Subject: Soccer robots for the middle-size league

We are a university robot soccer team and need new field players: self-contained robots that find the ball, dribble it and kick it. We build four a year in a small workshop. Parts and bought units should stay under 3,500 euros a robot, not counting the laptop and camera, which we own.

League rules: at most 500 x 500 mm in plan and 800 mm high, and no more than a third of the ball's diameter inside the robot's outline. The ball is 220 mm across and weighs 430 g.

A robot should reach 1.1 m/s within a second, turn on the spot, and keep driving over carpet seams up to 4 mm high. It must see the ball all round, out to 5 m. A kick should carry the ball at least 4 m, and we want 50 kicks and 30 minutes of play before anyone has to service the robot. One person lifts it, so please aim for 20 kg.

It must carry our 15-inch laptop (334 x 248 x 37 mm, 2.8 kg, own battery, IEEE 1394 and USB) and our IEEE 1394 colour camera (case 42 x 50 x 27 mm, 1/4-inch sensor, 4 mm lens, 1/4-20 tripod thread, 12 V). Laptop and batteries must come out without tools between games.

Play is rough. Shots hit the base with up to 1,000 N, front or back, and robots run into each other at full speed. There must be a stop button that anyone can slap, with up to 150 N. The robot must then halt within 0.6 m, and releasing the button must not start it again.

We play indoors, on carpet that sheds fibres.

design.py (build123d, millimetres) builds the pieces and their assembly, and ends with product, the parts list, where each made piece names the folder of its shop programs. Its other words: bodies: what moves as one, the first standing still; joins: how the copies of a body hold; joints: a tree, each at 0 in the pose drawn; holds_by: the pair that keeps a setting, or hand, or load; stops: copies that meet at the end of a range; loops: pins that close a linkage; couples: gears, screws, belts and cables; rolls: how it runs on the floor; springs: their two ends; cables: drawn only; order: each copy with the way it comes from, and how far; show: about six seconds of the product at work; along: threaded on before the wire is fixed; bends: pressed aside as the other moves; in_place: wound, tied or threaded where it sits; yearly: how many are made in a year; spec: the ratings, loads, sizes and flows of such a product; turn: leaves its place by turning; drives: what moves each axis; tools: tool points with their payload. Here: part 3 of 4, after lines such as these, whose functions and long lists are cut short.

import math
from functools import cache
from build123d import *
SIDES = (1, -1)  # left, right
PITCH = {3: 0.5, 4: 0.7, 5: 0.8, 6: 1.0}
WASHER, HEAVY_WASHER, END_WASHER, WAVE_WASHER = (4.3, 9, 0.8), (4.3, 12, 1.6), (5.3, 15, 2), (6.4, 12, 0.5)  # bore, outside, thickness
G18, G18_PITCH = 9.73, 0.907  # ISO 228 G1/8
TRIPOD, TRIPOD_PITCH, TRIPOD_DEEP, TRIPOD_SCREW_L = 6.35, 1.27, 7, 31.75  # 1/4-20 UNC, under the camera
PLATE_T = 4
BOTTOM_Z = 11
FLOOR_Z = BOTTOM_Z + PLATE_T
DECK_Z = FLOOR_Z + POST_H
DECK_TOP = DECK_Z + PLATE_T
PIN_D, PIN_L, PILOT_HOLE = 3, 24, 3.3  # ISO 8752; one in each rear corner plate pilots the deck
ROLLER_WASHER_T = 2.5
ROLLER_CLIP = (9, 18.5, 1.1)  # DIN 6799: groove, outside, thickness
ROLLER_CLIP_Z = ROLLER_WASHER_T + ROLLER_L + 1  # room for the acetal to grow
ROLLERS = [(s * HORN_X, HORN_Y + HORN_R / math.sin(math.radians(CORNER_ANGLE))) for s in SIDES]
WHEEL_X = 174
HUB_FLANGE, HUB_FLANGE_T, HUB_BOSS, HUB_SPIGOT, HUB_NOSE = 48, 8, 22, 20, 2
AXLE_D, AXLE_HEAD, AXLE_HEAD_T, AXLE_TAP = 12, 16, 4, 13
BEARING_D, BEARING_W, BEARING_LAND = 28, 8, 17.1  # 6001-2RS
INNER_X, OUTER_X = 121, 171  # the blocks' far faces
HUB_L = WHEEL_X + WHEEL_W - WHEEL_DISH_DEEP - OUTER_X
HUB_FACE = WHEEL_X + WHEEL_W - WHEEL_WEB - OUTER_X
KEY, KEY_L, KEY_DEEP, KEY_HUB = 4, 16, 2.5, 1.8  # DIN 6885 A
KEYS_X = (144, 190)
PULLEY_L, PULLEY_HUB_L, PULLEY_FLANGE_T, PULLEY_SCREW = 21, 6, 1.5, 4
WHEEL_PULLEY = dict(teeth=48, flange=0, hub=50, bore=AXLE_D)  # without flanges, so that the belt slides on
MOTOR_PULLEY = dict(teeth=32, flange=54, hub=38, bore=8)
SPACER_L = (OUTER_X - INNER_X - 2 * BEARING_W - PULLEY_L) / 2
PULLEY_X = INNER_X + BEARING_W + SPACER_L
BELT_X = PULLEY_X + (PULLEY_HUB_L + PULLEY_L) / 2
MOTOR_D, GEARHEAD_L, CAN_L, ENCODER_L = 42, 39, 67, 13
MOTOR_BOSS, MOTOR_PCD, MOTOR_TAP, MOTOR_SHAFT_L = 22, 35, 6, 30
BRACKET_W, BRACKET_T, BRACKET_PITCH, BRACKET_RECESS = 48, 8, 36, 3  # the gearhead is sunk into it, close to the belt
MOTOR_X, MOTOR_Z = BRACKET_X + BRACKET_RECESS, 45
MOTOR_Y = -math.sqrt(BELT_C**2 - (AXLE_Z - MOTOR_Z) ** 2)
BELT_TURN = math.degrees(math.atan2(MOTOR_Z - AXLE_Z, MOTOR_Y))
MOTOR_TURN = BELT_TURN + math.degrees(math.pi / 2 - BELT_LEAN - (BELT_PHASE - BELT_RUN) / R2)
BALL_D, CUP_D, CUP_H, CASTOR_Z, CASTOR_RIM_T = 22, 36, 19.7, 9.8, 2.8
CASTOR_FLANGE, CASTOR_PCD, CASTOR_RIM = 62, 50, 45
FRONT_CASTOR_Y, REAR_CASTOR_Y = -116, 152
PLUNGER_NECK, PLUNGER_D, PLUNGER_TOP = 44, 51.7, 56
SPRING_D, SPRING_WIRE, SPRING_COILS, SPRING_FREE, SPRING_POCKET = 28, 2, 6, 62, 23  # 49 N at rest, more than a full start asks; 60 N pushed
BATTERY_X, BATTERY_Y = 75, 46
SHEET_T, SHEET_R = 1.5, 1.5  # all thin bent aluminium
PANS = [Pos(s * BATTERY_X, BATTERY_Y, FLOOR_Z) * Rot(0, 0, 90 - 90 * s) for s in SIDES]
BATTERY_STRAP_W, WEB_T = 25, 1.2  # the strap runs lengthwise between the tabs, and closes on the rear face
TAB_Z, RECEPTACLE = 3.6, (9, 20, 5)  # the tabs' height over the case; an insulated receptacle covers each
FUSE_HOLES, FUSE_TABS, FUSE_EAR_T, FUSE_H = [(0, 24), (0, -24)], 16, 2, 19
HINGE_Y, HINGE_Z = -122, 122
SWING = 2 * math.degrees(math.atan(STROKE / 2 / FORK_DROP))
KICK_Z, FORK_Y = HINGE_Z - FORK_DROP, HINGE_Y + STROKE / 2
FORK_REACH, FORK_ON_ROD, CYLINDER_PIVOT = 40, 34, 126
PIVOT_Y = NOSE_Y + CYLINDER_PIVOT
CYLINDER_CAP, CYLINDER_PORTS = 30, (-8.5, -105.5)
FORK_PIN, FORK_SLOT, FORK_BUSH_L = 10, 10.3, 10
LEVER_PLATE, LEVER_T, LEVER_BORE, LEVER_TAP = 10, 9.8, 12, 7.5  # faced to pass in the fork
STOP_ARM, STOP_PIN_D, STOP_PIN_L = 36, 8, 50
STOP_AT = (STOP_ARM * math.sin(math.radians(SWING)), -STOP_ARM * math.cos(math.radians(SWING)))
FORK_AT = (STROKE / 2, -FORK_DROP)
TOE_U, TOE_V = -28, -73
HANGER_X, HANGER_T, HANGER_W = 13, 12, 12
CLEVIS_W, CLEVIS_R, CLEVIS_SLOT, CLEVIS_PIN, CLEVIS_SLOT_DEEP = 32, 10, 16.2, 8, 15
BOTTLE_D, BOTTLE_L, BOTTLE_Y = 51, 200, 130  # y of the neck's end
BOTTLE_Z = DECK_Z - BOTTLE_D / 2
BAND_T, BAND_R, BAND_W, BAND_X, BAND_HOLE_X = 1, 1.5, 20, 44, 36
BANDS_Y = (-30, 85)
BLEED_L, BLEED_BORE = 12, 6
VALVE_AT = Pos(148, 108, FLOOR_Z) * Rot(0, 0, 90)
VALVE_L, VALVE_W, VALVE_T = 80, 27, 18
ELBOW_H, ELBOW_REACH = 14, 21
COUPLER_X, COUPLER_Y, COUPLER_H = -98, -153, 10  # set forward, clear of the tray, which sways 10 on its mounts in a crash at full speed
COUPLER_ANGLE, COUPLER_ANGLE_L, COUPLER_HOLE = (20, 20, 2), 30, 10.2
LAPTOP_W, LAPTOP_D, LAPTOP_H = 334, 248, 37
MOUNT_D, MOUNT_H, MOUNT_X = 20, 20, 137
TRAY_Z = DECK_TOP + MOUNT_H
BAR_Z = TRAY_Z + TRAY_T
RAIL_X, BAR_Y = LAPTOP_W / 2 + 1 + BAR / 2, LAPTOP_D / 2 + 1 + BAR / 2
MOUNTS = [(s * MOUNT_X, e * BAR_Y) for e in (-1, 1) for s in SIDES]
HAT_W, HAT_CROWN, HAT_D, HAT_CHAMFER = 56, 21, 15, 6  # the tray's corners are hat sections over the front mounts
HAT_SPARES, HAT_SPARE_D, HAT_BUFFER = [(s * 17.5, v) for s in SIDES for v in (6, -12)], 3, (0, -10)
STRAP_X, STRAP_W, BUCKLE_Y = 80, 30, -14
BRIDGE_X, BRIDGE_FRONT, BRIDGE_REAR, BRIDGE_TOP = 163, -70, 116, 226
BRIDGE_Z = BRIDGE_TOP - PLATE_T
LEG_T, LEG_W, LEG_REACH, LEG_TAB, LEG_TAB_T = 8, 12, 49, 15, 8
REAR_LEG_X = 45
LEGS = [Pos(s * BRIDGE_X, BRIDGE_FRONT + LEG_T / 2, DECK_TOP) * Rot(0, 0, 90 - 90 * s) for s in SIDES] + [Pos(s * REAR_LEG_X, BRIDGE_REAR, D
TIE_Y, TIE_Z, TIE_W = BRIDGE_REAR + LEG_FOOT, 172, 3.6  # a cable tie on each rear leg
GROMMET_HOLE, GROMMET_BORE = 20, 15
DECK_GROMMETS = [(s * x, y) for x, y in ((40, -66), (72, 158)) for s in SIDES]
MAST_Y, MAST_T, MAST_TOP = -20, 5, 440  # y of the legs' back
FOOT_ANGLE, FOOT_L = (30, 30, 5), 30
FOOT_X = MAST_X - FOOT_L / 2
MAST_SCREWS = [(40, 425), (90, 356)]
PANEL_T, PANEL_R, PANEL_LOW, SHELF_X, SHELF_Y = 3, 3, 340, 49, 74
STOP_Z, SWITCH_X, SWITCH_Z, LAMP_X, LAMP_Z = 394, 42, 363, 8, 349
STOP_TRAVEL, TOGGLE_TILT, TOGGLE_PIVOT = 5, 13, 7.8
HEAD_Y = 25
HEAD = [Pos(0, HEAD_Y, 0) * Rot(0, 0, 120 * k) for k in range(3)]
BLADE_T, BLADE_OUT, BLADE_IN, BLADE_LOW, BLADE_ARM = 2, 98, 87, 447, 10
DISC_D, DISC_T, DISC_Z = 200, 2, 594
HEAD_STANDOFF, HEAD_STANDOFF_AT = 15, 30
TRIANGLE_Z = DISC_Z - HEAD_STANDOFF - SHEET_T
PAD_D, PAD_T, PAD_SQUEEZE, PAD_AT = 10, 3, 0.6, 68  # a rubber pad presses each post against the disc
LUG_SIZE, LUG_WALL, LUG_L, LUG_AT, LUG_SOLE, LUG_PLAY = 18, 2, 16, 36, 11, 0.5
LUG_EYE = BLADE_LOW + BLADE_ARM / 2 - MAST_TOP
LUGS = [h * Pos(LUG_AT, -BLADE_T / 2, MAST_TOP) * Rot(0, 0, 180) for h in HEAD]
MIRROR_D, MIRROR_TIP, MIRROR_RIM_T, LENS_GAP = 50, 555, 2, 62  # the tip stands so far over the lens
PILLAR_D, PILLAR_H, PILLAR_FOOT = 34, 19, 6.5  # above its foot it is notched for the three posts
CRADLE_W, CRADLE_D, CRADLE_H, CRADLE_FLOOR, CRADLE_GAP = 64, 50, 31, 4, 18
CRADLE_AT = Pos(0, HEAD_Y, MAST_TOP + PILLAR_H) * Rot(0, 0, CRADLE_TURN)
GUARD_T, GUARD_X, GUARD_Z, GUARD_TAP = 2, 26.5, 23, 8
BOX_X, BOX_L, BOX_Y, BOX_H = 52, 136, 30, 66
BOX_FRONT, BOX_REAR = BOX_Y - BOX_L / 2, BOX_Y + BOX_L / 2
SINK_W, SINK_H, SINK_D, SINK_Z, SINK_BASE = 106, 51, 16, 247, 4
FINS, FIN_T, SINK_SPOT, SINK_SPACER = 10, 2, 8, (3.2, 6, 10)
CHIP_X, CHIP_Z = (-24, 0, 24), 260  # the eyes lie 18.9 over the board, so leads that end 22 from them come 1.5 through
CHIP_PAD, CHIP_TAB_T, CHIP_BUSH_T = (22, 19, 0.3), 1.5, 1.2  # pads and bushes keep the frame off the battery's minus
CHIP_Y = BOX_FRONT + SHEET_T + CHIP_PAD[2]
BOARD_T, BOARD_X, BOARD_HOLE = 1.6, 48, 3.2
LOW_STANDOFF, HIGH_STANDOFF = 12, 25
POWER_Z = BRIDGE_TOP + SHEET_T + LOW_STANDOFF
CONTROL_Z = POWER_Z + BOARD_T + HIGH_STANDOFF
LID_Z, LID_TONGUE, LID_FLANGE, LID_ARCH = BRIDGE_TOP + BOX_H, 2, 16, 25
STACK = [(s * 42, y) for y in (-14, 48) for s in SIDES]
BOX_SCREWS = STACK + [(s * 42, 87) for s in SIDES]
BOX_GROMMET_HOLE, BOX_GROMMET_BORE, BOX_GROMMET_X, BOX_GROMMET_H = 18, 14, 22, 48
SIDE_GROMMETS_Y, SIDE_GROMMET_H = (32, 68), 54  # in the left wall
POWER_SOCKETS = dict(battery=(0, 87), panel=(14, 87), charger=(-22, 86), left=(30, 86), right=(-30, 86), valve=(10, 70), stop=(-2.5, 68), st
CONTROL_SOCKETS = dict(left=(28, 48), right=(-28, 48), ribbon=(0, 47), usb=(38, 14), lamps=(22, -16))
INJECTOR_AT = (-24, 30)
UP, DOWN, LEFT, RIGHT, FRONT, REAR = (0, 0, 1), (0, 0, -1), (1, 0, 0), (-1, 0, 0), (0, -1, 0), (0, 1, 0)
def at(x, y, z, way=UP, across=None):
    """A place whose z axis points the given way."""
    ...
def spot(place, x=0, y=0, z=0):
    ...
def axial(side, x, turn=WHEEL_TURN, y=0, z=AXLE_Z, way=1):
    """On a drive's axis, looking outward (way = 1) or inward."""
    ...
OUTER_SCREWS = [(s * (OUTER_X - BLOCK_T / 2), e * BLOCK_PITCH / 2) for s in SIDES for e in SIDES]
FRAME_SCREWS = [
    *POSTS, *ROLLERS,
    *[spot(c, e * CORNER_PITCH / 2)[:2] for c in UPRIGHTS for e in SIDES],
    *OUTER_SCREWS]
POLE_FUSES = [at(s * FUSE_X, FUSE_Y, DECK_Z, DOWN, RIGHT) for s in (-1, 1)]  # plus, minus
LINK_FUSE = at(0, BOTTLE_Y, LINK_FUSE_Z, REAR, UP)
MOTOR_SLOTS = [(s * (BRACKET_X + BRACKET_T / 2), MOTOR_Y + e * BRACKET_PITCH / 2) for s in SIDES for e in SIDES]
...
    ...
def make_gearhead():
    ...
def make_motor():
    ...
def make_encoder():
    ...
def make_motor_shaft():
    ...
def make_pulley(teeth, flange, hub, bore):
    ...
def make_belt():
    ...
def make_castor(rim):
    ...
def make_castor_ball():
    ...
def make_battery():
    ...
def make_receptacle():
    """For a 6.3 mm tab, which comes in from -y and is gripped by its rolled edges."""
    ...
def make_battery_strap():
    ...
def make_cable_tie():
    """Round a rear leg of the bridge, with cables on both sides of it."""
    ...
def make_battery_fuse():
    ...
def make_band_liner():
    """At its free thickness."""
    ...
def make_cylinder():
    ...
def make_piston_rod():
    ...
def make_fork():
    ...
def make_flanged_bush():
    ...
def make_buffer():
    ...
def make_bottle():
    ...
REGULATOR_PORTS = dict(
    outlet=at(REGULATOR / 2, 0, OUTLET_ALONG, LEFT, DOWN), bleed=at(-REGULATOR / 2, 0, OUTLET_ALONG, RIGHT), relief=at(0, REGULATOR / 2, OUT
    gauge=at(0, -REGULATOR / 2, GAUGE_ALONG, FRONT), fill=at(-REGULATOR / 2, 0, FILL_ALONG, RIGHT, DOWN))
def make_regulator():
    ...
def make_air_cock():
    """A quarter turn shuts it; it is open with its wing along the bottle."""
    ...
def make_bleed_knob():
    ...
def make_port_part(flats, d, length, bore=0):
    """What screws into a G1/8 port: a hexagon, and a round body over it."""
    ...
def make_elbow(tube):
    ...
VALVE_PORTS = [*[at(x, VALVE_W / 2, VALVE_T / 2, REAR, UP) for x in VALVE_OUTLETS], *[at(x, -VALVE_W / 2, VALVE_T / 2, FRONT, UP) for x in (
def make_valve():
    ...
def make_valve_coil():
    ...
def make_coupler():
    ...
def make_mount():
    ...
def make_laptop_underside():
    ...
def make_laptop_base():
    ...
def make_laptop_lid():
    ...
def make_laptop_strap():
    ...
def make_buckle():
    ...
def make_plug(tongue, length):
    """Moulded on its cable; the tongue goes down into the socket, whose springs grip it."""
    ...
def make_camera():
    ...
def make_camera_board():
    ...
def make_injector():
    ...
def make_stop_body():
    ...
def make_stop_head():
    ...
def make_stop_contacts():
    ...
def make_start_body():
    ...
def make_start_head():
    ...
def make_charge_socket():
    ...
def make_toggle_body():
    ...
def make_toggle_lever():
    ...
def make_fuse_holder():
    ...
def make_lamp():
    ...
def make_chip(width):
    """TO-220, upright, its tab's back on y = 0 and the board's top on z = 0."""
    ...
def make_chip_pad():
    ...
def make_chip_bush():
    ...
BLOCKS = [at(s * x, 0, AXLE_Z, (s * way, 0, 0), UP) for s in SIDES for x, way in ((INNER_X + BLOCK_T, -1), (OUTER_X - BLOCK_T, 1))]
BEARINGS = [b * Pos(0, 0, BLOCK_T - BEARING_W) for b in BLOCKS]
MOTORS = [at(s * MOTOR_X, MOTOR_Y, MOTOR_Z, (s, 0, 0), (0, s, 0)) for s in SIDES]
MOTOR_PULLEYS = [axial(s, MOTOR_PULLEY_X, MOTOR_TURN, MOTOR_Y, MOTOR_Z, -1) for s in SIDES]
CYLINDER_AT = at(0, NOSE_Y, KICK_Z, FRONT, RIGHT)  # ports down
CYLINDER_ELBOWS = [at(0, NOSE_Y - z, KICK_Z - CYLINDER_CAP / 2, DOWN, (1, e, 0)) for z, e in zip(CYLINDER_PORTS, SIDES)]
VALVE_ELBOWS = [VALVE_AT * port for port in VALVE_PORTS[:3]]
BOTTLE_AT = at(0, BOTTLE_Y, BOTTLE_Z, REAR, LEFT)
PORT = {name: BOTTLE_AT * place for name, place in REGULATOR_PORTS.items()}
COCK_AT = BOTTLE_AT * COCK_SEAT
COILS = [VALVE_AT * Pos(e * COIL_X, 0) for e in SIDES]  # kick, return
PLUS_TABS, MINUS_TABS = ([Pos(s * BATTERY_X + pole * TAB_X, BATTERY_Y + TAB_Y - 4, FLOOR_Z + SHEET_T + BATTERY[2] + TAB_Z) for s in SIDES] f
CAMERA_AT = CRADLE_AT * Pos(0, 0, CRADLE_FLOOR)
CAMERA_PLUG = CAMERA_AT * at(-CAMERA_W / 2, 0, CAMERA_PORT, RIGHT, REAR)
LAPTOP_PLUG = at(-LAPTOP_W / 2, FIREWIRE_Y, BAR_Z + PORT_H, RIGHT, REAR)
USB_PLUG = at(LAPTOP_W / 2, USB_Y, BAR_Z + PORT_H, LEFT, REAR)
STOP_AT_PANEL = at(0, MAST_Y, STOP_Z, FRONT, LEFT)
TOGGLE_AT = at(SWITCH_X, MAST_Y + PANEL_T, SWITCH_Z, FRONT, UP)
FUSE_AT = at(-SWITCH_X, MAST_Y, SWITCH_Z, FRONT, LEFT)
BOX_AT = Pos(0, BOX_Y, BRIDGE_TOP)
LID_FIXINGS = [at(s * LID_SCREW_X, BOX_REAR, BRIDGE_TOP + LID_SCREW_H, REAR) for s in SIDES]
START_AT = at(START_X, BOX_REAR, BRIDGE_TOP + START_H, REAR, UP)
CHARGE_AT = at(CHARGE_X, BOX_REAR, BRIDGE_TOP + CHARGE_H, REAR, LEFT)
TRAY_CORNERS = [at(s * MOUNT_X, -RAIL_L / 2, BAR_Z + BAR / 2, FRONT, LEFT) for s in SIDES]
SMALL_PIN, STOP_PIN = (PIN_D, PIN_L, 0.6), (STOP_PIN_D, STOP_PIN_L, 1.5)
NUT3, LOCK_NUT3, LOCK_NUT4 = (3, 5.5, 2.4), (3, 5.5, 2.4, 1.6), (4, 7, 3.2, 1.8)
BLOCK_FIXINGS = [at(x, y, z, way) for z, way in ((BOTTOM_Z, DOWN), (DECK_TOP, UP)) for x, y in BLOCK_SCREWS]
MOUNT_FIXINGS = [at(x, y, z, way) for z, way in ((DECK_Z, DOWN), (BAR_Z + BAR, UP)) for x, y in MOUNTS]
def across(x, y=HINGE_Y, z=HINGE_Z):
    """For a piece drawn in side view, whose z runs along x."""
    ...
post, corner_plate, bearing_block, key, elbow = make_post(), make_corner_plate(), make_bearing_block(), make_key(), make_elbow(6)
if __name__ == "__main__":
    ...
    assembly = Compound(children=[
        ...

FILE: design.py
        *[at(x, y, BOTTOM_Z, DOWN) * make_screw("sunk", 4, 12) for x, y in FRAME_SCREWS + PIVOT_SCREWS],  # Bottom screw
        *[at(x, y, DECK_TOP) * make_screw("sunk", 4, 12) for x, y in DECK_SCREWS],  # Deck screw
        *[Pos(x, y, FLOOR_Z) * make_roller_pin() for x, y in ROLLERS],  # Roller pin
        *[Pos(x, y, FLOOR_Z) * make_washer(13, 24, ROLLER_WASHER_T) for x, y in ROLLERS],  # Roller washer
        *[Pos(x, y, FLOOR_Z + ROLLER_WASHER_T) * make_roller() for x, y in ROLLERS],  # Roller
        *[at(x, y, FLOOR_Z + ROLLER_CLIP_Z, UP, REAR) * make_clip(*ROLLER_CLIP) for x, y in ROLLERS],  # Roller clip
        # drives
        *[b * bearing_block for b in BLOCKS],  # Bearing block
        *[p * make_washer(*WASHER) for p in BLOCK_FIXINGS],  # Block washer
        *[p * Pos(0, 0, WASHER[2]) * make_screw("button", 4, 12) for p in BLOCK_FIXINGS],  # Block screw
        *[b * make_washer(BEARING_LAND + 0.5, BEARING_D, BEARING_W) for b in BEARINGS],  # Bearing outer ring
        *[b * make_washer(AXLE_D, BEARING_LAND, BEARING_W) for b in BEARINGS],  # Bearing inner ring
        *[axial(s, INNER_X) * make_axle() for s in SIDES],  # Axle
        *[axial(s, x) * make_axle_spacer() for s in SIDES for x in (PULLEY_X - SPACER_L, PULLEY_X + PULLEY_L)],  # Axle spacer
        *[axial(s, x) * at(AXLE_D / 2 - KEY_DEEP, 0, 0, LEFT, UP) * key for s in SIDES for x in KEYS_X],  # Key
        *[axial(s, PULLEY_X) * make_pulley(**WHEEL_PULLEY) for s in SIDES],  # Wheel pulley
        *[axial(s, PULLEY_X) * at(AXLE_D / 2 - KEY_DEEP + KEY + 8, 0, PULLEY_HUB_L / 2, LEFT) * make_screw("set", PULLEY_SCREW, 8) for s in SIDES],  # Wheel pulley screw
        *[axial(s, OUTER_X) * make_hub() for s in SIDES],  # Hub
        *[axial(s, WHEEL_X) * make_wheel() for s in SIDES],  # Wheel
        *[axial(s, WHEEL_X) * make_tyre() for s in SIDES],  # Tyre
        *[axial(s, OUTER_X) * at(x, y, HUB_FACE - HUB_FLANGE_T, DOWN) * make_screw("cap", 5, 16) for s in SIDES for x, y in HUB_HOLES],  # Hub screw
        *[axial(s, OUTER_X + HUB_L) * make_washer(*END_WASHER) for s in SIDES],  # Axle washer
        *[axial(s, OUTER_X + HUB_L + END_WASHER[2]) * make_screw("button", 5, 12) for s in SIDES],  # Axle screw
        *[m * Pos(0, 0, -BRACKET_RECESS) * make_motor_bracket() for m in MOTORS],  # Motor bracket
        *[m * make_gearhead() for m in MOTORS],  # Gearhead
        *[m * make_motor() for m in MOTORS],  # Motor
        *[m * make_encoder() for m in MOTORS],  # Encoder
        *[axial(s, MOTOR_X, MOTOR_TURN, MOTOR_Y, MOTOR_Z) * make_motor_shaft() for s in SIDES],  # Motor shaft
        *[m * Pos(x, y, BRACKET_T - BRACKET_RECESS) * make_screw("sunk", 4, 10) for m in MOTORS for x, y in MOTOR_HOLES],  # Motor screw
        *[p * make_pulley(**MOTOR_PULLEY) for p in MOTOR_PULLEYS],  # Motor pulley
        *[p * at(MOTOR_PULLEY["bore"] / 2 - 1 + 8, 0, PULLEY_HUB_L / 2, LEFT) * make_screw("set", PULLEY_SCREW, 8) for p in MOTOR_PULLEYS],  # Motor pulley screw
        *[axial(1, s * BELT_X, BELT_TURN) * make_belt() for s in SIDES],  # Belt
        *[at(x, y, BOTTOM_Z, DOWN) * make_washer(*WASHER) for x, y in MOTOR_SLOTS],  # Bracket washer
        *[at(x, y, BOTTOM_Z - WASHER[2], DOWN) * make_screw("button", 4, 12) for x, y in MOTOR_SLOTS],  # Bracket screw
        # floor supports
        at(0, FRONT_CASTOR_Y, CASTOR_Z, UP, REAR) * make_castor_shim(),  # Castor shim-1
        at(0, FRONT_CASTOR_Y, CASTOR_Z, UP, REAR) * make_castor(CASTOR_FLANGE),  # Front castor-1
        Pos(0, FRONT_CASTOR_Y, CASTOR_Z) * make_castor_ball(),  # Front castor ball-1
        *[at(x, y, CASTOR_Z - CASTOR_RIM_T, DOWN) * make_screw("button", 4, 14) for x, y in CASTOR_SCREWS],  # Castor screw
        *[at(x, y, FLOOR_Z) * make_nut(*LOCK_NUT4) for x, y in CASTOR_SCREWS],  # Castor nut
        Pos(0, REAR_CASTOR_Y, CASTOR_Z) * make_castor(CASTOR_RIM),  # Rear castor-1
        Pos(0, REAR_CASTOR_Y, CASTOR_Z) * make_castor_ball(),  # Rear castor ball-1
        Pos(0, REAR_CASTOR_Y, CASTOR_Z) * make_plunger(),  # Plunger-1
        at(0, REAR_CASTOR_Y + CUP_D / 2 + 6, CASTOR_Z + PLUNGER_CUP_DEEP / 2, REAR) * make_screw("set", 3, 6),  # Plunger screw-1
        Pos(0, REAR_CASTOR_Y, PLUNGER_TOP - SPRING_POCKET) * make_plunger_spring(),  # Plunger spring-1
        at(0, REAR_CASTOR_Y, FLOOR_Z, UP, REAR) * make_plunger_guide(),  # Plunger guide-1
        *[at(x, y, BOTTOM_Z, DOWN) * make_screw("sunk", 4, 10) for x, y in GUIDE_SCREWS],  # Guide screw
        # batteries
        *[p * make_battery_tray() for p in PANS],  # Battery tray
        *[at(x, y, FLOOR_Z + SHEET_T) * make_screw("button", 4, 6) for x, y in PAN_SCREWS],  # Battery tray screw
        *[Pos(s * BATTERY_X, BATTERY_Y, FLOOR_Z + SHEET_T) * make_battery() for s in SIDES],  # Battery
        *[p * Rot(0, 0, 90) * make_battery_strap() for p in PANS],  # Battery strap
        *[p * make_receptacle() for p in PLUS_TABS],  # Plus receptacle
        *[p * make_receptacle() for p in MINUS_TABS],  # Minus receptacle
        *[p * make_battery_fuse() for p in [*POLE_FUSES, LINK_FUSE]],  # Battery fuse
        *[p * Pos(*h, FUSE_EAR_T) * make_screw("button", 3, 6) for p in [*POLE_FUSES, LINK_FUSE] for h in FUSE_HOLES],  # Fuse screw
        # kicker
        across(-LEVER_T / 2) * make_kick_lever(),  # Kick lever-1
        across(0) * make_kick_pin(),  # Kick pin-1
        across(STOP_PIN_L / 2) * Pos(*STOP_AT) * Rot(0, 0, 90 + SWING) * make_spring_pin(*STOP_PIN),  # Stop pin-1
        across(-FORK_BUSH_L / 2) * Pos(*FORK_AT) * make_washer(FORK_PIN, LEVER_BORE, FORK_BUSH_L),  # Fork bush-1
        at(0, HINGE_Y + TOE_U, HINGE_Z + TOE_V, FRONT, LEFT) * make_kick_plate(),  # Kick plate-1
        *[at(0, HINGE_Y + TOE_U, HINGE_Z + TOE_V, FRONT, LEFT) * h * make_screw("sunk", 4, 12) for h in KICK_HOLES],  # Kick plate screw
        *[across(s * (HANGER_X + HANGER_T / 2) - HANGER_T / 2) * make_kick_hanger() for s in SIDES],  # Kick hanger
        *[at(s * HANGER_X, HINGE_Y, HINGE_Z, (-s, 0, 0)) * make_flanged_bush() for s in SIDES],  # Hinge bush
        *[across(s * (HANGER_X + HANGER_T / 2) - HANGER_T / 2) * BUFFER_TAP * make_buffer() for s in SIDES],  # Kick buffer

        across(-CLEVIS_W / 2, PIVOT_Y, FLOOR_Z) * make_cylinder_bracket(),  # Cylinder bracket-1
        CYLINDER_AT * make_cylinder(),  # Cylinder-1
        CYLINDER_AT * make_piston_rod(),  # Piston rod-1
        CYLINDER_AT * Pos(0, 0, FORK_ON_ROD - 5) * make_nut(10, 16, 5),  # Rod nut-1
        CYLINDER_AT * Pos(0, 0, FORK_ON_ROD) * make_fork(),  # Fork-1
        across(10, FORK_Y, KICK_Z) * make_clevis_pin(FORK_PIN, 20.3, 8, 1),  # Fork pin-1
        across(-11.3, FORK_Y, KICK_Z) * make_clip(8, 16, 1),  # Fork clip-1
        across(CLEVIS_W / 2, PIVOT_Y, KICK_Z) * make_clevis_pin(CLEVIS_PIN, CLEVIS_W + 0.3, 6, 0.7),  # Pivot pin-1
        across(-CLEVIS_W / 2 - 1, PIVOT_Y, KICK_Z) * make_clip(6, 12, 0.7),  # Pivot clip-1
        *[e * elbow for e in [*CYLINDER_ELBOWS, *VALVE_ELBOWS, PORT["outlet"]]],  # Air elbow
        VALVE_AT * make_valve(),  # Valve-1
        *[c * make_valve_coil() for c in COILS],  # Valve coil
        *[VALVE_AT * port * make_port_part(12, 10, 14) for port in VALVE_PORTS[3:]],  # Silencer
        *[at(x, y, FLOOR_Z + VALVE_T) * make_screw("cap", 3, 22) for x, y in VALVE_SCREWS],  # Valve screw
        BOTTLE_AT * make_bottle(),  # Air bottle-1
        BOTTLE_AT * make_regulator(),  # Regulator-1
        COCK_AT * make_air_cock(),  # Air cock-1
        at(0, BOTTLE_Y, BOTTLE_Z, FRONT, LEFT) * make_bottle_collar(),  # Bottle collar-1
        PORT["fill"] * make_elbow(4),  # Fill valve-1
        PORT["bleed"] * make_port_part(14, 12, BLEED_L, BLEED_BORE),  # Bleed valve-1
        PORT["bleed"] * make_bleed_knob(),  # Bleed knob-1
        PORT["relief"] * make_port_part(14, 12, 22),  # Relief valve-1
        PORT["gauge"] * make_port_part(12, 24, 12),  # Gauge-1
        *[Pos(0, y, BOTTLE_Z) * make_bottle_band() for y in BANDS_Y],  # Bottle band
        *[Pos(0, y, BOTTLE_Z) * make_band_liner() for y in BANDS_Y],  # Band liner
        *[at(x, y, DECK_Z - BAND_T, DOWN) * make_washer(*WASHER) for x, y in BAND_SCREWS],  # Band washer
        *[at(x, y, DECK_Z - BAND_T - WASHER[2], DOWN) * make_screw("button", 4, 6) for x, y in BAND_SCREWS],  # Band screw
        Pos(COUPLER_X, COUPLER_Y, DECK_TOP) * make_coupler_bracket(),  # Coupler bracket-1
        *[at(x, y, DECK_TOP + COUPLER_ANGLE[2]) * make_screw("button", 3, 6) for x, y in COUPLER_FIXINGS],  # Coupler screw
        at(COUPLER_X, COUPLER_Y, DECK_TOP + COUPLER_H, FRONT, LEFT) * make_coupler(),  # Fill coupler-1
        at(COUPLER_X, COUPLER_Y + COUPLER_ANGLE[2], DECK_TOP + COUPLER_H, REAR, LEFT) * make_nut(10, 13, 3),  # Coupler nut-1
        *[Pos(x, y, DECK_TOP) * make_grommet(GROMMET_HOLE, GROMMET_BORE, PLATE_T) for x, y in DECK_GROMMETS],  # Deck grommet
        # laptop and tray
        *[Pos(x, y, DECK_TOP) * make_mount() for x, y in MOUNTS],  # Rubber mount
        *[p * make_washer(*WAVE_WASHER) for p in MOUNT_FIXINGS],  # Mount washer
        *[p * Pos(0, 0, WAVE_WASHER[2]) * make_screw("button", 6, 10) for p in MOUNT_FIXINGS[:4]],  # Mount screw
        Pos(0, 0, TRAY_Z) * make_tray_plate(),  # Tray plate-1
        *[Pos(0, e * BAR_Y, BAR_Z) * Rot(0, 0, 90 + 90 * e) * make_tray_bar() for e in (-1, 1)],  # Tray bar
        *[Pos(s * RAIL_X, 0, BAR_Z) * Rot(0, 0, 90) * make_tray_rail() for s in SIDES],  # Tray rail
        *[at(x, y, TRAY_Z, DOWN) * make_screw("button", 4, 8) for x, y in TRAY_SCREWS],  # Tray screw
        *[p * Pos(0, 0, WAVE_WASHER[2]) * make_screw("button", 6, 20) for p in MOUNT_FIXINGS[4:]],  # Tray bolt
        *[c * make_tray_corner() for c in TRAY_CORNERS],  # Tray corner
        *[c * Pos(x, y, SHEET_T) * make_screw("button", 4, 6) for c in TRAY_CORNERS for x, y in HAT_SCREWS],  # Tray corner screw
        *[c * Pos(*HAT_BUFFER, HAT_D) * make_buffer() for c in TRAY_CORNERS],  # Tray buffer
        *[c * at(*HAT_BUFFER, HAT_D - SHEET_T, DOWN) * make_nut(*LOCK_NUT4) for c in TRAY_CORNERS],  # Buffer nut
        Pos(0, 0, BAR_Z) * make_laptop_underside(),  # Laptop underside-1
        Pos(0, 0, BAR_Z) * make_laptop_base(),  # Laptop-1
        Pos(0, 0, BAR_Z) * make_laptop_lid(),  # Laptop lid-1
        *[Pos(s * STRAP_X, 0, BAR_Z) * Rot(0, 0, 90) * make_laptop_strap() for s in SIDES],  # Laptop strap
        *[Pos(s * STRAP_X, BUCKLE_Y, BAR_Z + LAPTOP_H + WEB_T) * make_buckle() for s in SIDES],  # Buckle
        LAPTOP_PLUG * make_plug((7, 4), 28),  # Laptop plug-1
        USB_PLUG * make_plug((12, 4.5), 28),  # USB plug-1
        # bridge and mast
        *[leg * at(0, LEG_T / 2, 0, FRONT, LEFT) * make_bridge_leg() for leg in LEGS],  # Bridge leg
        *[at(x, y, DECK_Z, DOWN) * make_screw("sunk", 4, 12) for x, y in LEG_FEET],  # Leg screw
        Pos(0, 0, BRIDGE_Z) * make_bridge(),  # Bridge-1
        *[at(x, y, BRIDGE_TOP) * make_screw("button", 4, 10) for x, y in LEG_HEADS],  # Bridge screw
        *[at(s * REAR_LEG_X, TIE_Y, TIE_Z, (s, 0, 0), REAR) * make_cable_tie() for s in SIDES],  # Cable tie
        *[Pos(s * FOOT_X, MAST_Y, BRIDGE_TOP) * make_mast_foot() for s in SIDES],  # Mast foot
        *[at(x, y, BRIDGE_TOP + FOOT_ANGLE[2]) * make_screw("button", 4, 10) for x, y in FOOT_SCREWS],  # Foot screw
        *[at(0, MAST_Y - (1 - s) * MAST_T / 2, 0, (0, -s, 0), (s, 0, 0)) * make_mast_leg() for s in SIDES],  # Mast leg
        *[at(s * x, MAST_Y - MAST_T, z, FRONT) * make_screw("button", 3, 10) for s in SIDES for x, z in MAST_FOOT_HOLES],  # Mast screw
        at(0, MAST_Y, 0, REAR, RIGHT) * make_panel(),  # Panel-1
        *[at(s * x, MAST_Y - MAST_T, z, FRONT) * make_screw("button", 4, 14) for s in SIDES for x, z in MAST_SCREWS],  # Panel screw
        *[at(s * x, MAST_Y + PANEL_T, z, REAR) * make_nut(*LOCK_NUT4) for s in SIDES for x, z in MAST_SCREWS],  # Panel nut
        STOP_AT_PANEL * make_stop_body(),  # Stop button-1
        STOP_AT_PANEL * make_stop_head(),  # Stop button head-1
        STOP_AT_PANEL * Pos(0, 0, -PANEL_T - 6) * make_washer(22, 29, 6),  # Stop button nut-1
        STOP_AT_PANEL * make_stop_contacts(),  # Stop contacts-1
        TOGGLE_AT * make_toggle_body(),  # Main switch-1
        TOGGLE_AT * Pos(0, 0, TOGGLE_PIVOT) * Rot(0, -TOGGLE_TILT, 0) * make_toggle_lever(),  # Main switch lever-1
        FUSE_AT * make_fuse_holder(),  # Fuse holder-1
        *[p * make_nut(12, 14, 2.5) for p in (TOGGLE_AT * Pos(0, 0, PANEL_T), FUSE_AT * Pos(0, 0, -PANEL_T - 2.5))],  # Switch nut
        *[at(s * LAMP_X, MAST_Y + PANEL_T + 1, LAMP_Z, FRONT, LEFT) * make_lamp() for s in SIDES],  # Lamp
        # camera head
        *[lug * at(LUG_L / 2, 0, 0, RIGHT, UP) * make_head_lug() for lug in LUGS],  # Head lug
        *[at(x, y, MAST_TOP + LUG_WALL) * make_screw("button", 4, 14) for x, y in LUG_SCREWS],  # Lug screw
        *[at(x, y, MAST_TOP - PANEL_T, DOWN) * make_washer(*HEAVY_WASHER) for x, y in LUG_SCREWS],  # Lug washer
        *[at(x, y, MAST_TOP - PANEL_T - HEAVY_WASHER[2], DOWN) * make_nut(*LOCK_NUT4) for x, y in LUG_SCREWS],  # Lug nut
        *[h * at(0, BLADE_T / 2, 0, FRONT, LEFT) * make_head_post() for h in HEAD],  # Head post
        *[lug * at(0, LUG_WALL, LUG_EYE, REAR) * make_screw("button", 3, 10) for lug in LUGS],  # Head post screw
        *[lug * at(0, -BLADE_T, LUG_EYE, FRONT) * make_nut(*LOCK_NUT3) for lug in LUGS],  # Head post nut
        Pos(0, HEAD_Y, TRIANGLE_Z) * make_mirror_frame(),  # Mirror frame-1
        *[h * at(PAD_AT, 0, TRIANGLE_Z + SHEET_T, DOWN) * make_pad() for h in HEAD],  # Post pad
        Pos(0, HEAD_Y, MIRROR_TIP) * make_mirror(),  # Mirror-1
        Pos(0, HEAD_Y, TRIANGLE_Z + SHEET_T) * make_washer(*END_WASHER),  # Mirror washer-1
        Pos(0, HEAD_Y, TRIANGLE_Z + SHEET_T + END_WASHER[2]) * make_screw("button", 5, 12),  # Mirror screw-1
        *[Pos(x, HEAD_Y + y, TRIANGLE_Z + SHEET_T) * make_standoff(HEAD_STANDOFF) for x, y in HEAD_STANDOFFS],  # Head standoff
        Pos(0, HEAD_Y, DISC_Z) * make_top_disc(),  # Top disc-1
        *[at(x, HEAD_Y + y, z, way) * make_screw("button", 3, 8) for z, way in ((TRIANGLE_Z, DOWN), (DISC_Z + DISC_T, UP)) for x, y in HEAD_STANDOFFS],  # Disc screw
        Pos(0, HEAD_Y, MAST_TOP) * make_camera_pillar(),  # Camera pillar-1
        *[Pos(x, HEAD_Y + y, MAST_TOP + (PIN_L + PILLAR_H) / 2) * make_spring_pin(*SMALL_PIN) for x, y in PILLAR_PINS],  # Pillar pin
        *[at(x, HEAD_Y + y, MAST_TOP - PANEL_T, DOWN) * make_screw("button", 3, 8) for x, y in PILLAR_SCREWS],  # Pillar screw
        *[Pos(0, HEAD_Y, MAST_TOP) * t * Pos(0, 0, BLADE_T) * make_screw("button", 3, 8) for t in TOE_TAPS],  # Toe screw
        CRADLE_AT * make_camera_cradle(),  # Camera cradle-1
        CAMERA_AT * make_camera(),  # Camera-1
        CAMERA_AT * make_camera_board(),  # Camera lens-1
        at(0, HEAD_Y, MAST_TOP - PANEL_T, DOWN) * make_screw("cap", TRIPOD, TRIPOD_SCREW_L),  # Camera screw-1
        *[CRADLE_AT * at(0, e * CRADLE_D / 2, CRADLE_H / 2, (0, e, 0), (-e, 0, 0)) * make_camera_guard() for e in (-1, 1)],  # Camera guard
        *[CRADLE_AT * t * Pos(0, 0, GUARD_T) * make_screw("button", 3, 8) for t in CRADLE_TAPS],  # Guard screw
        CAMERA_PLUG * make_plug((10, 5), 24),  # Camera plug-1
        # electronics
        BOX_AT * make_box(),  # Box-1
        *[p * at(0, 0, -SHEET_T, DOWN) * make_clinch_nut() for p in LID_FIXINGS],  # Lid nut
        *[at(x, y, BRIDGE_Z, DOWN) * make_screw("sunk", 3, 10) for x, y in BOX_SCREWS],  # Box screw
        *[Pos(x, y, BRIDGE_TOP + SHEET_T) * make_standoff(LOW_STANDOFF) for x, y in BOX_SCREWS],  # Low standoff
        Pos(0, 0, POWER_Z) * make_power_board(),  # Power board-1
        *[Pos(x, CHIP_Y, POWER_Z + BOARD_T) * make_chip(20) for x in (CHIP_X[2], CHIP_X[0])],  # Motor bridge
        Pos(CHIP_X[1], CHIP_Y, POWER_Z + BOARD_T) * make_chip(10),  # Converter-1
        *[at(x, CHIP_Y, CHIP_Z, FRONT, LEFT) * make_chip_pad() for x in CHIP_X],  # Chip pad
        *[at(x, CHIP_Y + CHIP_TAB_T, CHIP_Z, REAR) * make_chip_bush() for x in CHIP_X],  # Chip bush
        *[Pos(x, y, z + BOARD_T) * make_screw("button", 3, 6) for z, places in ((POWER_Z, BOX_SCREWS[4:]), (CONTROL_Z, STACK)) for x, y in places],  # Board screw
        *[Pos(x, y, POWER_Z + BOARD_T) * make_standoff(HIGH_STANDOFF, 6) for x, y in STACK],  # High standoff
        Pos(0, 0, CONTROL_Z) * make_control_board(),  # Control board-1
        at(0, BOX_FRONT, SINK_Z, FRONT, LEFT) * make_heat_sink(),  # Heat sink-1
        *[at(x, BOX_FRONT - SINK_BASE, CHIP_Z, FRONT) * make_washer(*SINK_SPACER) for x in CHIP_X],  # Sink spacer
        *[at(x, BOX_FRONT - SINK_BASE - SINK_SPACER[2], CHIP_Z, FRONT) * make_screw("cap", 3, 22) for x in CHIP_X],  # Sink screw
        *[at(x, CHIP_Y + CHIP_TAB_T + CHIP_BUSH_T, CHIP_Z, REAR, LEFT) * make_nut(*NUT3) for x in CHIP_X],  # Sink nut
        at(0, BOX_Y, LID_Z + SHEET_T, DOWN, RIGHT) * make_box_lid(),  # Box lid-1
        *[p * Pos(0, 0, SHEET_T) * make_screw("button", 3, 6) for p in LID_FIXINGS],  # Lid screw
        *[BOX_AT * on_wall(*place) * make_grommet(BOX_GROMMET_HOLE, BOX_GROMMET_BORE, SHEET_T, split=0.3) for place in BOX_GROMMETS],  # Box grommet
        Pos(*INJECTOR_AT, LID_Z + SHEET_T) * make_injector(),  # Power injector-1
        START_AT * make_start_body(),  # Start button-1
        START_AT * make_start_head(),  # Start button head-1
        START_AT * Pos(0, 0, -SHEET_T - 3) * make_nut(12, 14, 3),  # Start button nut-1
        CHARGE_AT * make_charge_socket(),  # Charge socket-1
        CHARGE_AT * Pos(0, 0, -SHEET_T - 2) * make_nut(8, 10, 2),  # Charge socket nut-1
    ])


# ---------------------------------------------------------------- the product
def made(name, material, finish):
    return {name: {"folder": name.lower().replace(" ", "_"), "material": material, "finish": finish}}


def unit(what, material, finish, grams, *threads, **more):
    return {"bought": what, "material": material, "finish": finish, "grams": grams, **({"threads": list(threads)} if threads else {}), **more}


def thread(place, d, deep, male=False, pitch=None):
    """From the place down its z axis."""
    return {"male": male, "d": d, "pitch": pitch or PITCH[d], "from": spot(place), "to": spot(place, z=-deep)}


def port(place, deep=6, male=False):
    return thread(place, G18, deep, male, G18_PITCH)


def pulley_thread(pulley, keyway=0):
    return thread(at(pulley["hub"] / 2, 0, PULLEY_HUB_L / 2, LEFT), PULLEY_SCREW, (pulley["hub"] - pulley["bore"]) / 2 - keyway)


def n(name, *numbers):
    return [f"{name}-{k}" for k in numbers]


def all_of(name, count, first=1):
    return n(name, *range(first, first + count))


def put(copies, way=UP, travel=40):
    return {"put": [copies] if isinstance(copies, str) else copies, "from": tuple(way), "travel": travel}


def aside(name, steps, way=UP, travel=150):
    return [{"group": name, "steps": steps}, put("@" + name, way, travel)]


def first(*copies):
    return {"put": list(copies)}


def normal(place, sign=1):
    return tuple(sign * place.z_axis.direction)


def cable(d, finish, points, start=None, end=None):
    """Through points of the frame, or (body, point); smooth unless an end has a direction of its own."""
    bodies = [p[0] if isinstance(p[0], str) else "frame" for p in points]
    spots = [Vector(p[1] if isinstance(p[0], str) else p) for p in points]
    legs = [(b - a).normalized() for a, b in zip(spots, spots[1:])]
    ways = [Vector(start or legs[0]), *(a + b for a, b in zip(legs, legs[1:])), Vector(end or legs[-1])]
    return {"d": d, "finish": finish, "through": [[body, tuple(p), tuple(way.normalized())] for body, p, way in zip(bodies, spots, ways)]}


def socket(name, board=POWER_SOCKETS, dx=0, dy=0):
    x, y = board[name]
    return (x + dx, y + dy, (POWER_Z if board is POWER_SOCKETS else CONTROL_Z) + BOARD_T + 7)


def through_rear(side, out, up):
    """Out of the box by a rear grommet."""
    x, z = side * (BOX_GROMMET_X + out), BRIDGE_TOP + BOX_GROMMET_H + up
    return [(x, BOX_REAR - 4, z), (x, BOX_REAR + 6, z)]


def through_tie(side, out, back):
    """Down along a rear leg of the bridge."""
    x, y = side * (REAR_LEG_X + out), TIE_Y + back
    return [(x + side * out / 2, y + back, 222), (x, y, TIE_Z + 14), (x, y, TIE_Z), (x + side * out / 8, y, TIE_Z - 6)]


def through_side(k, back, up):
    """Into the box by a grommet of its left wall."""
    y, z = SIDE_GROMMETS_Y[k] + back, BRIDGE_TOP + SIDE_GROMMET_H + up
    return [(BOX_X + 6, y, z), (BOX_X - 4, y, z)]


def through_deck(k, dx, dy):
    x, y = DECK_GROMMETS[k]
    return [(x + dx, y + dy, DECK_TOP + 3), (x + dx, y + dy, DECK_Z - 3)]


def terminal(tab):
    return spot(tab, 0, RECEPTACLE[1])


def battery_lead(k, tab, finish):
    """From a battery's outer tab to the front tab of its fuse."""
    s = 1 if k else -1
    return cable(3, finish, [terminal(tab), (s * 104, 139, 108), (s * 126, 140, 97), (s * 147, 128, 99), spot(POLE_FUSES[k], 0, -FUSE_TABS, FUSE_H)], REAR, UP)


def link_half(s, tab, finish):
    """From a battery's inner tab to the nearer tab of the link's fuse; it reaches no other tab."""
    return cable(3, finish, [terminal(tab), (s * 50, 137, 107), (s * 42, 149, 93), (s * 28, 160, 84), spot(LINK_FUSE, 0, s * FUSE_TABS, FUSE_H)], REAR, FRONT)


def from_deck_to_fuse(k):
    s = 1 if k else -1
    return [(s * 84, 161, 125), (s * 112, 161, 124), (s * 132, 160, 106), (s * 146, 157, 102), spot(POLE_FUSES[k], 0, FUSE_TABS, FUSE_H)]


def coiled(x, y, z, d, turns, drop):
    """Spare cable, from the rear of the coil round to the left."""
    return [(x + d / 2 * math.sin(k * math.pi / 3), y + d / 3 * math.cos(k * math.pi / 3), z - drop * k / 6) for k in range(6 * turns)]


def drive_cables(k, s, name):
    motor, encoder = spot(MOTORS[k], 0, MOTOR_D / 2 + 2, 8 - GEARHEAD_L - CAN_L), spot(MOTORS[k], 0, 23, -5 - GEARHEAD_L - CAN_L)
    x, y = DECK_GROMMETS[k]
    return [
        cable(4.5, "black rubber", [socket(name), *through_rear(s, -3, -3), (s * 26, 136, 254), *through_tie(s, -6.25, -2), (s * 37, 146, 151), (s * 36, 122, 149), (s * 38, 60, 149), (x + s * 3, y + 14, 153), *through_deck(k, s * 3, 0), (s * 39, -62, 100), motor], UP, DOWN),
        cable(3.5, "grey rubber", [socket(name, CONTROL_SOCKETS), (s * 26, 59, 286), (s * 20, 78, 281), *through_rear(s, -3, 3), (s * 26, 142, 260), *through_tie(s, -5.75, 2.2), (s * 36, 152, 148), (s * 30, 122, 144), (s * 29, 60, 146), (x - s * 3, y + 12, 152),
                                   *through_deck(k, -s * 3, 0), (s * 29, -62, 100), encoder], UP, DOWN)]


def tube_end(elbow):
    return spot(elbow, ELBOW_REACH - 2, 0, ELBOW_H)


def wheel_copies(k):
    pair = (2 * k - 1, 2 * k)
    return [*[f"{name}-{k}" for name in ("Axle", "Wheel pulley", "Wheel pulley screw", "Hub", "Wheel", "Tyre", "Axle washer", "Axle screw")],
            *n("Bearing inner ring", *pair), *n("Axle spacer", *pair), *n("Key", *pair), *all_of("Hub screw", 4, 4 * k - 3)]


def drive_steps(k, s):
    out, inward, radial = (s, 0, 0), (-s, 0, 0), normal(axial(s, 0) * at(0, 0, 0, LEFT))
    housed = lambda j, way: [first(f"Bearing block-{j}"), put([f"Bearing outer ring-{j}", f"Bearing inner ring-{j}"], way, 20)]
    return [
        *aside(f"motor {k}", [
            first(f"Gearhead-{k}", f"Motor-{k}", f"Encoder-{k}", f"Motor shaft-{k}"), put(f"Motor bracket-{k}", out), put(all_of("Motor screw", 4, 4 * k - 3), out),
            put(f"Motor pulley-{k}", out), put(f"Motor pulley screw-{k}", normal(MOTOR_PULLEYS[k - 1] * at(0, 0, 0, LEFT)), 15)]),
        put(all_of("Bracket washer", 2, 2 * k - 1), DOWN), put(all_of("Bracket screw", 2, 2 * k - 1), DOWN),
        *aside(f"axle {k}", [
            first(f"Axle-{k}"), *aside(f"inner block {k}", housed(2 * k - 1, inward), out, 100), put(f"Axle spacer-{2 * k - 1}", out, 90), put(f"Key-{2 * k - 1}", radial, 10),
            put(f"Wheel pulley-{k}", out, 90), put(f"Wheel pulley screw-{k}", radial, 20), put(f"Axle spacer-{2 * k}", out, 60)], UP, 160),
        put(all_of("Block washer", 2, 2 * k - 1), DOWN), put(all_of("Block screw", 2, 2 * k - 1), DOWN),
        {"put": [f"Belt-{k}"], "in_place": "wound"},  # with the motor slid back, the endless belt is hooked over its pulley and slid onto the wheel's
        *aside(f"outer block {k}", housed(2 * k, out), out, 60), put(all_of("Bottom screw", 2, OUTER_SCREW + 2 * k - 2), DOWN), put(f"Key-{2 * k}", radial, 10),
        *aside(f"wheel {k}", [first(f"Wheel-{k}"), put(f"Tyre-{k}", out, 50), put(f"Hub-{k}", inward), put(all_of("Hub screw", 4, 4 * k - 3), inward)], out, 50),
        put(f"Axle washer-{k}", out), put(f"Axle screw-{k}", out)]


AL, AL_BENT, AL_BAR = "aluminium 6061-T6", "aluminium 5052-H32", "aluminium 6063-T6"
BLACK = "black anodised"
ORIGIN = Pos(0, 0, 0)
GEARMOTOR = "planetary gear motor 42 mm, 24 V, 35 W, 24:1, 240 rpm, 0.93 N m, 2.1 A, encoder 100 lines"
CYLINDER = "round air cylinder ISO 6432 25 x 50, adjustable air cushions at both ends, 295 N at 6 bar"
VALVE = "pneumatic solenoid valve 5/3, G1/8, both outlets exhausted in the sprung middle, 450 l/min, two coils 24 V DC, 3 W"
REGULATOR_UNIT = "bottle regulator 200 to 6 bar with a quarter-turn shut-off cock, 600 l/min, with burst disc, G1/8 ports"
BLEED = "hand bleed valve G1/8, quarter turn, 16 bar"
START = "momentary push switch with an M12 x 0.75 bush, 1 NO, 2 A"
CHARGE = "insulated DC panel socket 5.5 x 2.1, M8, 30 V 5 A"
LAPTOP = "laptop 15 inch with its own battery, IEEE 1394, USB and wireless network"
STOP = "emergency stop button 22 mm, 38 mm head, latching, 1 NC, 3 A"
SWITCH = "toggle switch M12, on-off, SPST, 15 A 24 V DC"
CAMERA = "IEEE 1394 colour camera, 1/4 inch, 640 x 480, with a 4 mm lens, 30 frames a second, 12 V 1 W"
FLANGED_CASTOR, PRESSED_CASTOR = "ball castor 22, flange 62 with 3 screws, steel ball, 130 kg", "ball castor 22, press-in 36, steel ball, 130 kg"
OUTER_SCREW = FRAME_SCREWS.index(OUTER_SCREWS[0]) + 1
STANDARD = {
    "ISO10642 M4x12": ("Bottom screw", "Deck screw", "Kick plate screw", "Leg screw"), "ISO10642 M4x10": ("Guide screw", "Motor screw"), "ISO10642 M3x10": ("Box screw",),
    "ISO7380 M3x6": ("Coupler screw", "Board screw", "Lid screw", "Fuse screw", "Post screw"), "ISO7380 M3x8": ("Disc screw", "Pillar screw", "Toe screw"), "ISO7380 M3x10": ("Mast screw", "Head post screw"),
    "ISO7380 M4x6": ("Battery tray screw", "Band screw", "Tray corner screw"), "ISO7380 M4x8": ("Tray screw",), "ISO7380 M4x10": ("Foot screw", "Bridge screw"),
    "ISO7380 M4x12": ("Bracket screw", "Block screw"), "ISO7380 M4x14": ("Castor screw", "Panel screw", "Lug screw"),
    "ISO7380 M5x12": ("Axle screw", "Mirror screw"), "ISO7380 M6x10": ("Mount screw",), "ISO7380 M6x20": ("Tray bolt",),
    "ISO4762 M3x22": ("Valve screw", "Sink screw"), "ISO4762 M5x16": ("Hub screw",),
    "ISO4026 M4x8": ("Wheel pulley screw", "Motor pulley screw"), "ISO4026 M3x6": ("Plunger screw",),
    "ISO4032 M3": ("Sink nut",), "CLINCH M3": ("Lid nut",), "ISO10511 M3": ("Head post nut",), "ISO10511 M4": ("Castor nut", "Panel nut", "Lug nut", "Buffer nut"), "ISO4035 M10x1.25": ("Rod nut",),
    "ISO7089 M4": ("Bracket washer", "Block washer", "Band washer"), "DIN137 M6": ("Mount washer",), "NYLON M12": ("Roller washer",), "FOOT 10x3": ("Post pad",),
    "DIN6799 9": ("Roller clip",), "DIN6799 8": ("Fork clip",), "DIN6799 6": ("Pivot clip",), "BEARING 6001": ("Bearing outer ring", "Bearing inner ring"), "LED 3": ("Lamp",)}
BRIGHT = ("Deck screw", "Post screw", "Tray corner screw", "Mast screw", "Sink screw")
WHITE, RED, DARK, BLUE = "white plastic", "red plastic", "black rubber", "blue plastic"

product = {
    "name": "RoboCup middle-size soccer robot",
    "yearly": 4,
    "pieces": {
        **{name: {"bought": size, **({"finish": "zinc steel"} if name in BRIGHT else {})} for size, names in STANDARD.items() for name in names},
        **made("Bottom plate", AL, "aluminium"), **made("Deck", AL, "aluminium"), **made("Post", AL, "aluminium"), **made("Corner plate", AL, "aluminium"),
        **made("Roller", "acetal (POM)", "#f1ecd6 plastic"), **made("Roller pin", "stainless steel 303", "stainless steel"),
        **made("Bearing block", AL, BLACK), **made("Axle", "steel C45", "steel"), **made("Axle spacer", "free-cutting steel 11SMnPb30", "steel"), **made("Hub", AL, "aluminium"),
        **made("Wheel", AL, "#a4a69e paint"), **made("Tyre", "rubber NR", "#8e9089 rubber"), **made("Motor bracket", AL, BLACK),
        **made("Castor shim", "stainless steel 304", "stainless steel"), **made("Plunger", "acetal (POM)", "black plastic"), **made("Plunger guide", AL, "aluminium"),
        **made("Plunger spring", "spring steel", "steel"), **made("Battery tray", AL_BENT, "aluminium"),
        **made("Kick lever", AL, BLACK), **made("Kick plate", AL, BLACK), **made("Kick pin", "stainless steel 303", "stainless steel"), **made("Kick hanger", AL, BLACK),
        **made("Cylinder bracket", AL, "aluminium"), **made("Bottle band", "stainless steel 304", "stainless steel"), **made("Bottle collar", AL, "aluminium"), **made("Coupler bracket", AL_BAR, "aluminium"),
        **made("Tray plate", AL_BENT, "aluminium"), **made("Tray bar", AL, "aluminium"), **made("Tray rail", AL, "aluminium"), **made("Tray corner", AL_BENT, "aluminium"),
        **made("Bridge", AL, "aluminium"), **made("Bridge leg", AL, "aluminium"), **made("Mast leg", AL, "aluminium"), **made("Mast foot", AL_BAR, "aluminium"), **made("Panel", AL_BENT, "aluminium"),
        **made("Head lug", AL, "aluminium"), **made("Head post", AL, BLACK), **made("Mirror frame", AL_BENT, BLACK), **made("Top disc", AL_BENT, BLACK), **made("Mirror", AL, "polished aluminium"),
        **made("Camera pillar", AL, BLACK), **made("Camera cradle", "acetal (POM)", "#f1ecd6 plastic"), **made("Camera guard", "acrylic", "clear"),
        **made("Box", AL_BENT, "#24565c paint"), **made("Box lid", AL_BENT, "aluminium"), **made("Heat sink", AL_BAR, BLACK),
        **made("Power board", "FR4", "green plastic"), **made("Control board", "FR4", "green plastic"),
        "Key": unit("parallel key DIN6885 A 4 x 4 x 16, steel C45", "steel C45", "steel", 2),
        "Wheel pulley": unit("timing pulley T5, 48 teeth, 10 mm belt, 21 long, no flanges, bore 12, keyway", "aluminium 6061", BLACK, 198, pulley_thread(WHEEL_PULLEY, KEY_HUB)),
        "Motor pulley": unit("timing pulley T5, 32 teeth, 10 mm belt, 21 long, two flanges, bore 8", "aluminium 6061", BLACK, 94, pulley_thread(MOTOR_PULLEY)),
        "Belt": unit("timing belt T5, 10 wide, endless, 350 long, 70 teeth", "rubber", "black rubber", 8, flexible=True),
        "Gearhead": unit(GEARMOTOR, "steel", "blackened steel", 205, *[thread(at(x, y, 0), 4, MOTOR_TAP) for x, y in MOTOR_HOLES]),
        "Motor": unit(GEARMOTOR, "steel", "black paint", 330),
        "Encoder": unit(GEARMOTOR, "pa6", "black plastic", 15),
        "Motor shaft": unit(GEARMOTOR, "stainless steel 420", "steel", 16),
        **{name: unit("heavy washer DIN7349 M5, 15 x 2, zinc steel", "zinc steel", "zinc steel", 2.4) for name in ("Axle washer", "Mirror washer")},
        "Lug washer": unit("heavy washer DIN7349 M4, 12 x 1.6, zinc steel", "zinc steel", "zinc steel", 1.2),
        "Front castor": unit(FLANGED_CASTOR, "zinc steel", "zinc steel", 155), "Front castor ball": unit(FLANGED_CASTOR, "bearing steel", "chrome", 44),
        "Rear castor": unit(PRESSED_CASTOR, "zinc steel", "zinc steel", 128), "Rear castor ball": unit(PRESSED_CASTOR, "bearing steel", "chrome", 44),
        "Battery": unit("lithium iron phosphate battery 12.8 V 7 Ah, 151 x 65 x 94, 6.3 mm tabs, built-in protection, 10 A, fit for two in series, at most 1.0 kg", "ABS", "black plastic", 1000),
        "Battery strap": unit("hook-and-loop strap 25 mm", "fabric", "black fabric", 12, flexible=True),
        "Battery fuse": unit("screw-down fuse holder with blade fuse 15 A, 6.3 mm tabs", "pa6", "black plastic", 9),
        **{f"{pole} receptacle": unit("fully insulated crimp receptacle 6.3 mm, 20 A", "pa6 over brass", finish, 1.2) for pole, finish in (("Plus", RED), ("Minus", "black plastic"))},

        "Cable tie": unit("nylon cable tie, 3.6 wide, cut to length", "pa6", WHITE, 0.5, flexible=True),
        "Band liner": unit("self-adhesive foam strip, EPDM, 20 x 3", "foam", "black foam", 0.8),
        "Stop pin": unit("slotted spring pin ISO 8752 8 x 50, heavy duty, 42.76 kN", "spring steel", "blackened steel", 11.2),
        **{name: unit("slotted spring pin ISO 8752 3 x 24, heavy duty, 6.32 kN", "spring steel", "blackened steel", 0.8) for name in ("Deck pin", "Pillar pin")},
        "Fork bush": unit("plain bush 10 x 12 x 10, bronze", "bronze", "bronze", 3),
        "Hinge bush": unit("flanged plain bush 8 x 10 x 10, flange 15, plastic", "pa6", "dark grey plastic", 0.6),
        **{name: unit("rubber buffer 15 x 15 with a steel face, stud M4 x 10", "rubber", "black rubber", 7, thread(ORIGIN, 4, 10, True)) for name in ("Kick buffer", "Tray buffer")},
        "Cylinder": unit(CYLINDER, "stainless steel 304 and aluminium", "aluminium", 189, *[port(at(0, CYLINDER_CAP / 2, z, REAR)) for z in CYLINDER_PORTS]),
        "Piston rod": unit(CYLINDER, "stainless steel", "chrome", 106, thread(Pos(0, 0, 50), 10, 22, True, 1.25)),
        "Fork": unit("rod fork ISO 8140 M10 x 1.25", "zinc steel", "zinc steel", 75, thread(at(0, 0, 0, DOWN), 10, 20, pitch=1.25)),
        "Fork pin": unit("grooved clevis pin 10 x 23, hardened", "steel", "zinc steel", 15),
        "Pivot pin": unit("grooved clevis pin 8 x 35, hardened", "steel", "zinc steel", 15),
        "Air elbow": unit("push-in elbow G1/8, 6 mm tube, swivelling, 10 bar", "brass", "black plastic", 13, port(ORIGIN, male=True)),
        "Valve": unit(VALVE, "aluminium", "aluminium", 90, *[port(p, 8) for p in VALVE_PORTS]),
        "Valve coil": unit(VALVE, "pa6 over copper", "black plastic", 55),
        "Silencer": unit("air silencer G1/8, sintered bronze", "bronze", "bronze", 8, port(ORIGIN, male=True)),
        "Air bottle": unit("air bottle 0.2 litre, 200 bar, aluminium, M18 x 1.5", "aluminium", "black paint", 370, thread(ORIGIN, 18, 14, pitch=1.5)),
        "Regulator": unit(REGULATOR_UNIT, "aluminium", BLACK, 170, thread(ORIGIN, 18, 12, True, 1.5), *[port(p, 7) for p in REGULATOR_PORTS.values()]),
        "Air cock": unit(REGULATOR_UNIT, "stainless steel", "stainless steel", 34),
        "Fill valve": unit("angled check valve G1/8 for 4 mm high-pressure hose, swivelling, 300 bar", "stainless steel", "stainless steel", 28, port(ORIGIN, male=True)),
        "Bleed valve": unit(BLEED, "brass", "nickel", 14, port(ORIGIN, male=True)), "Bleed knob": unit(BLEED, "brass", "nickel", 9),
        "Relief valve": unit("relief valve G1/8, 7 bar", "brass", "brass", 22, port(ORIGIN, male=True)),
        "Gauge": unit("pressure gauge 24, 0 to 250 bar, G1/8 behind", "brass", "chrome", 20, port(ORIGIN, male=True)),
        "Fill coupler": unit("bulkhead quick coupling M10 x 1 for 4 mm hose, 300 bar", "stainless steel", "chrome", 24, thread(ORIGIN, 10, 10, True, 1)),
        "Coupler nut": unit("panel nut M10 x 1", "brass", "nickel", 1.7, thread(Pos(0, 0, 3), 10, 3, pitch=1)),
        "Deck grommet": unit("quick-fit cable bush with a tapered lip, EPDM, hole 20, bore 15, panel 4", "rubber", "black rubber", 1.9),
        "Box grommet": unit("split cable bush with a tapered lip, EPDM, hole 18, bore 14, panel 1.5", "rubber", "black rubber", 1.2),
        "Rubber mount": unit("rubber buffer mount 20 x 20 M6, two tapped holes", "rubber", "#3c3a36 rubber", 17, thread(at(0, 0, 0, DOWN), 6, 6), thread(Pos(0, 0, MOUNT_H), 6, 6)),
        "Laptop underside": unit(LAPTOP, "ABS", "black plastic", 1100), "Laptop": unit(LAPTOP, "ABS", "#b9b9b2 plastic", 1000), "Laptop lid": unit(LAPTOP, "ABS", "#c4c3c2 plastic", 700),
        "Laptop strap": unit("webbing strap 30 mm", "fabric", "#1d1a1a fabric", 18, flexible=True), "Buckle": unit("strap buckle 30 mm, side release", "acetal", "black plastic", 9),
        "Laptop plug": unit("IEEE 1394 plug, 4 pins, moulded on its cable", "PVC", WHITE, 5), "Camera plug": unit("IEEE 1394 plug, 6 pins, moulded on its cable", "PVC", WHITE, 6),
        "USB plug": unit("USB A plug, moulded on its cable", "PVC", WHITE, 6),
        "Stop button": unit(STOP, "zinc", "chrome", 25, thread(ORIGIN, 22, 13, True, 1.5)), "Stop button head": unit(STOP, "pa6", "#1c1210 plastic", 12),
        "Stop button nut": unit(STOP, "pa6", "grey plastic", 4, thread(Pos(0, 0, 6), 22, 6, pitch=1.5)), "Stop contacts": unit(STOP, "pa6", "grey plastic", 17),
        "Start button": unit(START, "brass", "nickel", 5, thread(ORIGIN, 12, 12, True, 0.75)), "Start button head": unit(START, "pa6", "green plastic", 0.8),
        "Start button nut": unit(START, "brass", "nickel", 1.1, thread(Pos(0, 0, 3), 12, 3, pitch=0.75)),
        "Charge socket": unit(CHARGE, "pa6", "black plastic", 2, thread(ORIGIN, 8, 9, True, 0.75)), "Charge socket nut": unit(CHARGE, "brass", "nickel", 0.6, thread(Pos(0, 0, 2), 8, 2, pitch=0.75)),
        "Main switch": unit(SWITCH, "brass", "black plastic", 20, thread(Pos(0, 0, 12), 12, 12, True, 1)), "Main switch lever": unit(SWITCH, "brass", "blackened steel", 5),
        "Fuse holder": unit("panel fuse holder M12 with slow fuse 5 x 20, 10 A", "bakelite", "black plastic", 9, thread(ORIGIN, 12, 12, True, 1)),
        "Switch nut": unit("panel nut M12 x 1", "brass", "nickel", 1.2, thread(Pos(0, 0, 2.5), 12, 2.5, pitch=1)),
        "Head standoff": unit("hexagon standoff M3 x 15, female-female, 5.5 across flats, brass", "brass", "black paint", 2.64, thread(Pos(0, 0, HEAD_STANDOFF), 3, HEAD_STANDOFF)),
        "Low standoff": unit("hexagon standoff M3 x 12, female-female, 5.5 across flats, brass", "brass", "brass", 2.1, thread(Pos(0, 0, LOW_STANDOFF), 3, LOW_STANDOFF)),
        "High standoff": unit("male-female hexagon standoff M3 x 25 + 6, 5.5 across flats, brass", "brass", "brass", 5.57, thread(Pos(0, 0, HIGH_STANDOFF), 3, 6), thread(Pos(0, 0, -0.75), 3, 5.25, True)),
        "Camera": unit(CAMERA, "PC", "clear", 30, thread(at(0, 0, 0, DOWN), TRIPOD, TRIPOD_DEEP, pitch=TRIPOD_PITCH)), "Camera lens": unit(CAMERA, "FR4", "#23301f plastic", 30),
        "Camera screw": unit("socket cap screw 1/4-20 UNC x 1 1/4 inch, ASME B18.3", "steel", "blackened steel", 9, thread(ORIGIN, TRIPOD, TRIPOD_SCREW_L, True, TRIPOD_PITCH)),
        "Guard screw": {"bought": "ISO7380 M3x8", "finish": "brass"},
        "Power injector": unit("IEEE 1394 power injector, 12 V, with two sockets and a DC jack", "ABS", WHITE, 15),
        "Chip pad": unit("self-adhesive insulating thermal pad 22 x 19 x 0.3, glass-reinforced silicone", "silicone", "grey rubber", 0.25),
        "Chip bush": unit("insulating shoulder bush for TO-220, M3", "PPS-GF40", "black plastic", 0.05),
        "Sink spacer": unit("aluminium spacer M3 x 10, 6 outside, bore 3.2", "aluminium", "aluminium", 0.55),
        "Motor bridge": unit("H-bridge LMD18200T, 55 V, 3 A, 6 A peak, TO-220-11", "copper", "black plastic", 6),
        "Converter": unit("step-down converter LM2576T-12, 12 V 3 A, TO-220-5", "copper", "black plastic", 2),
    },
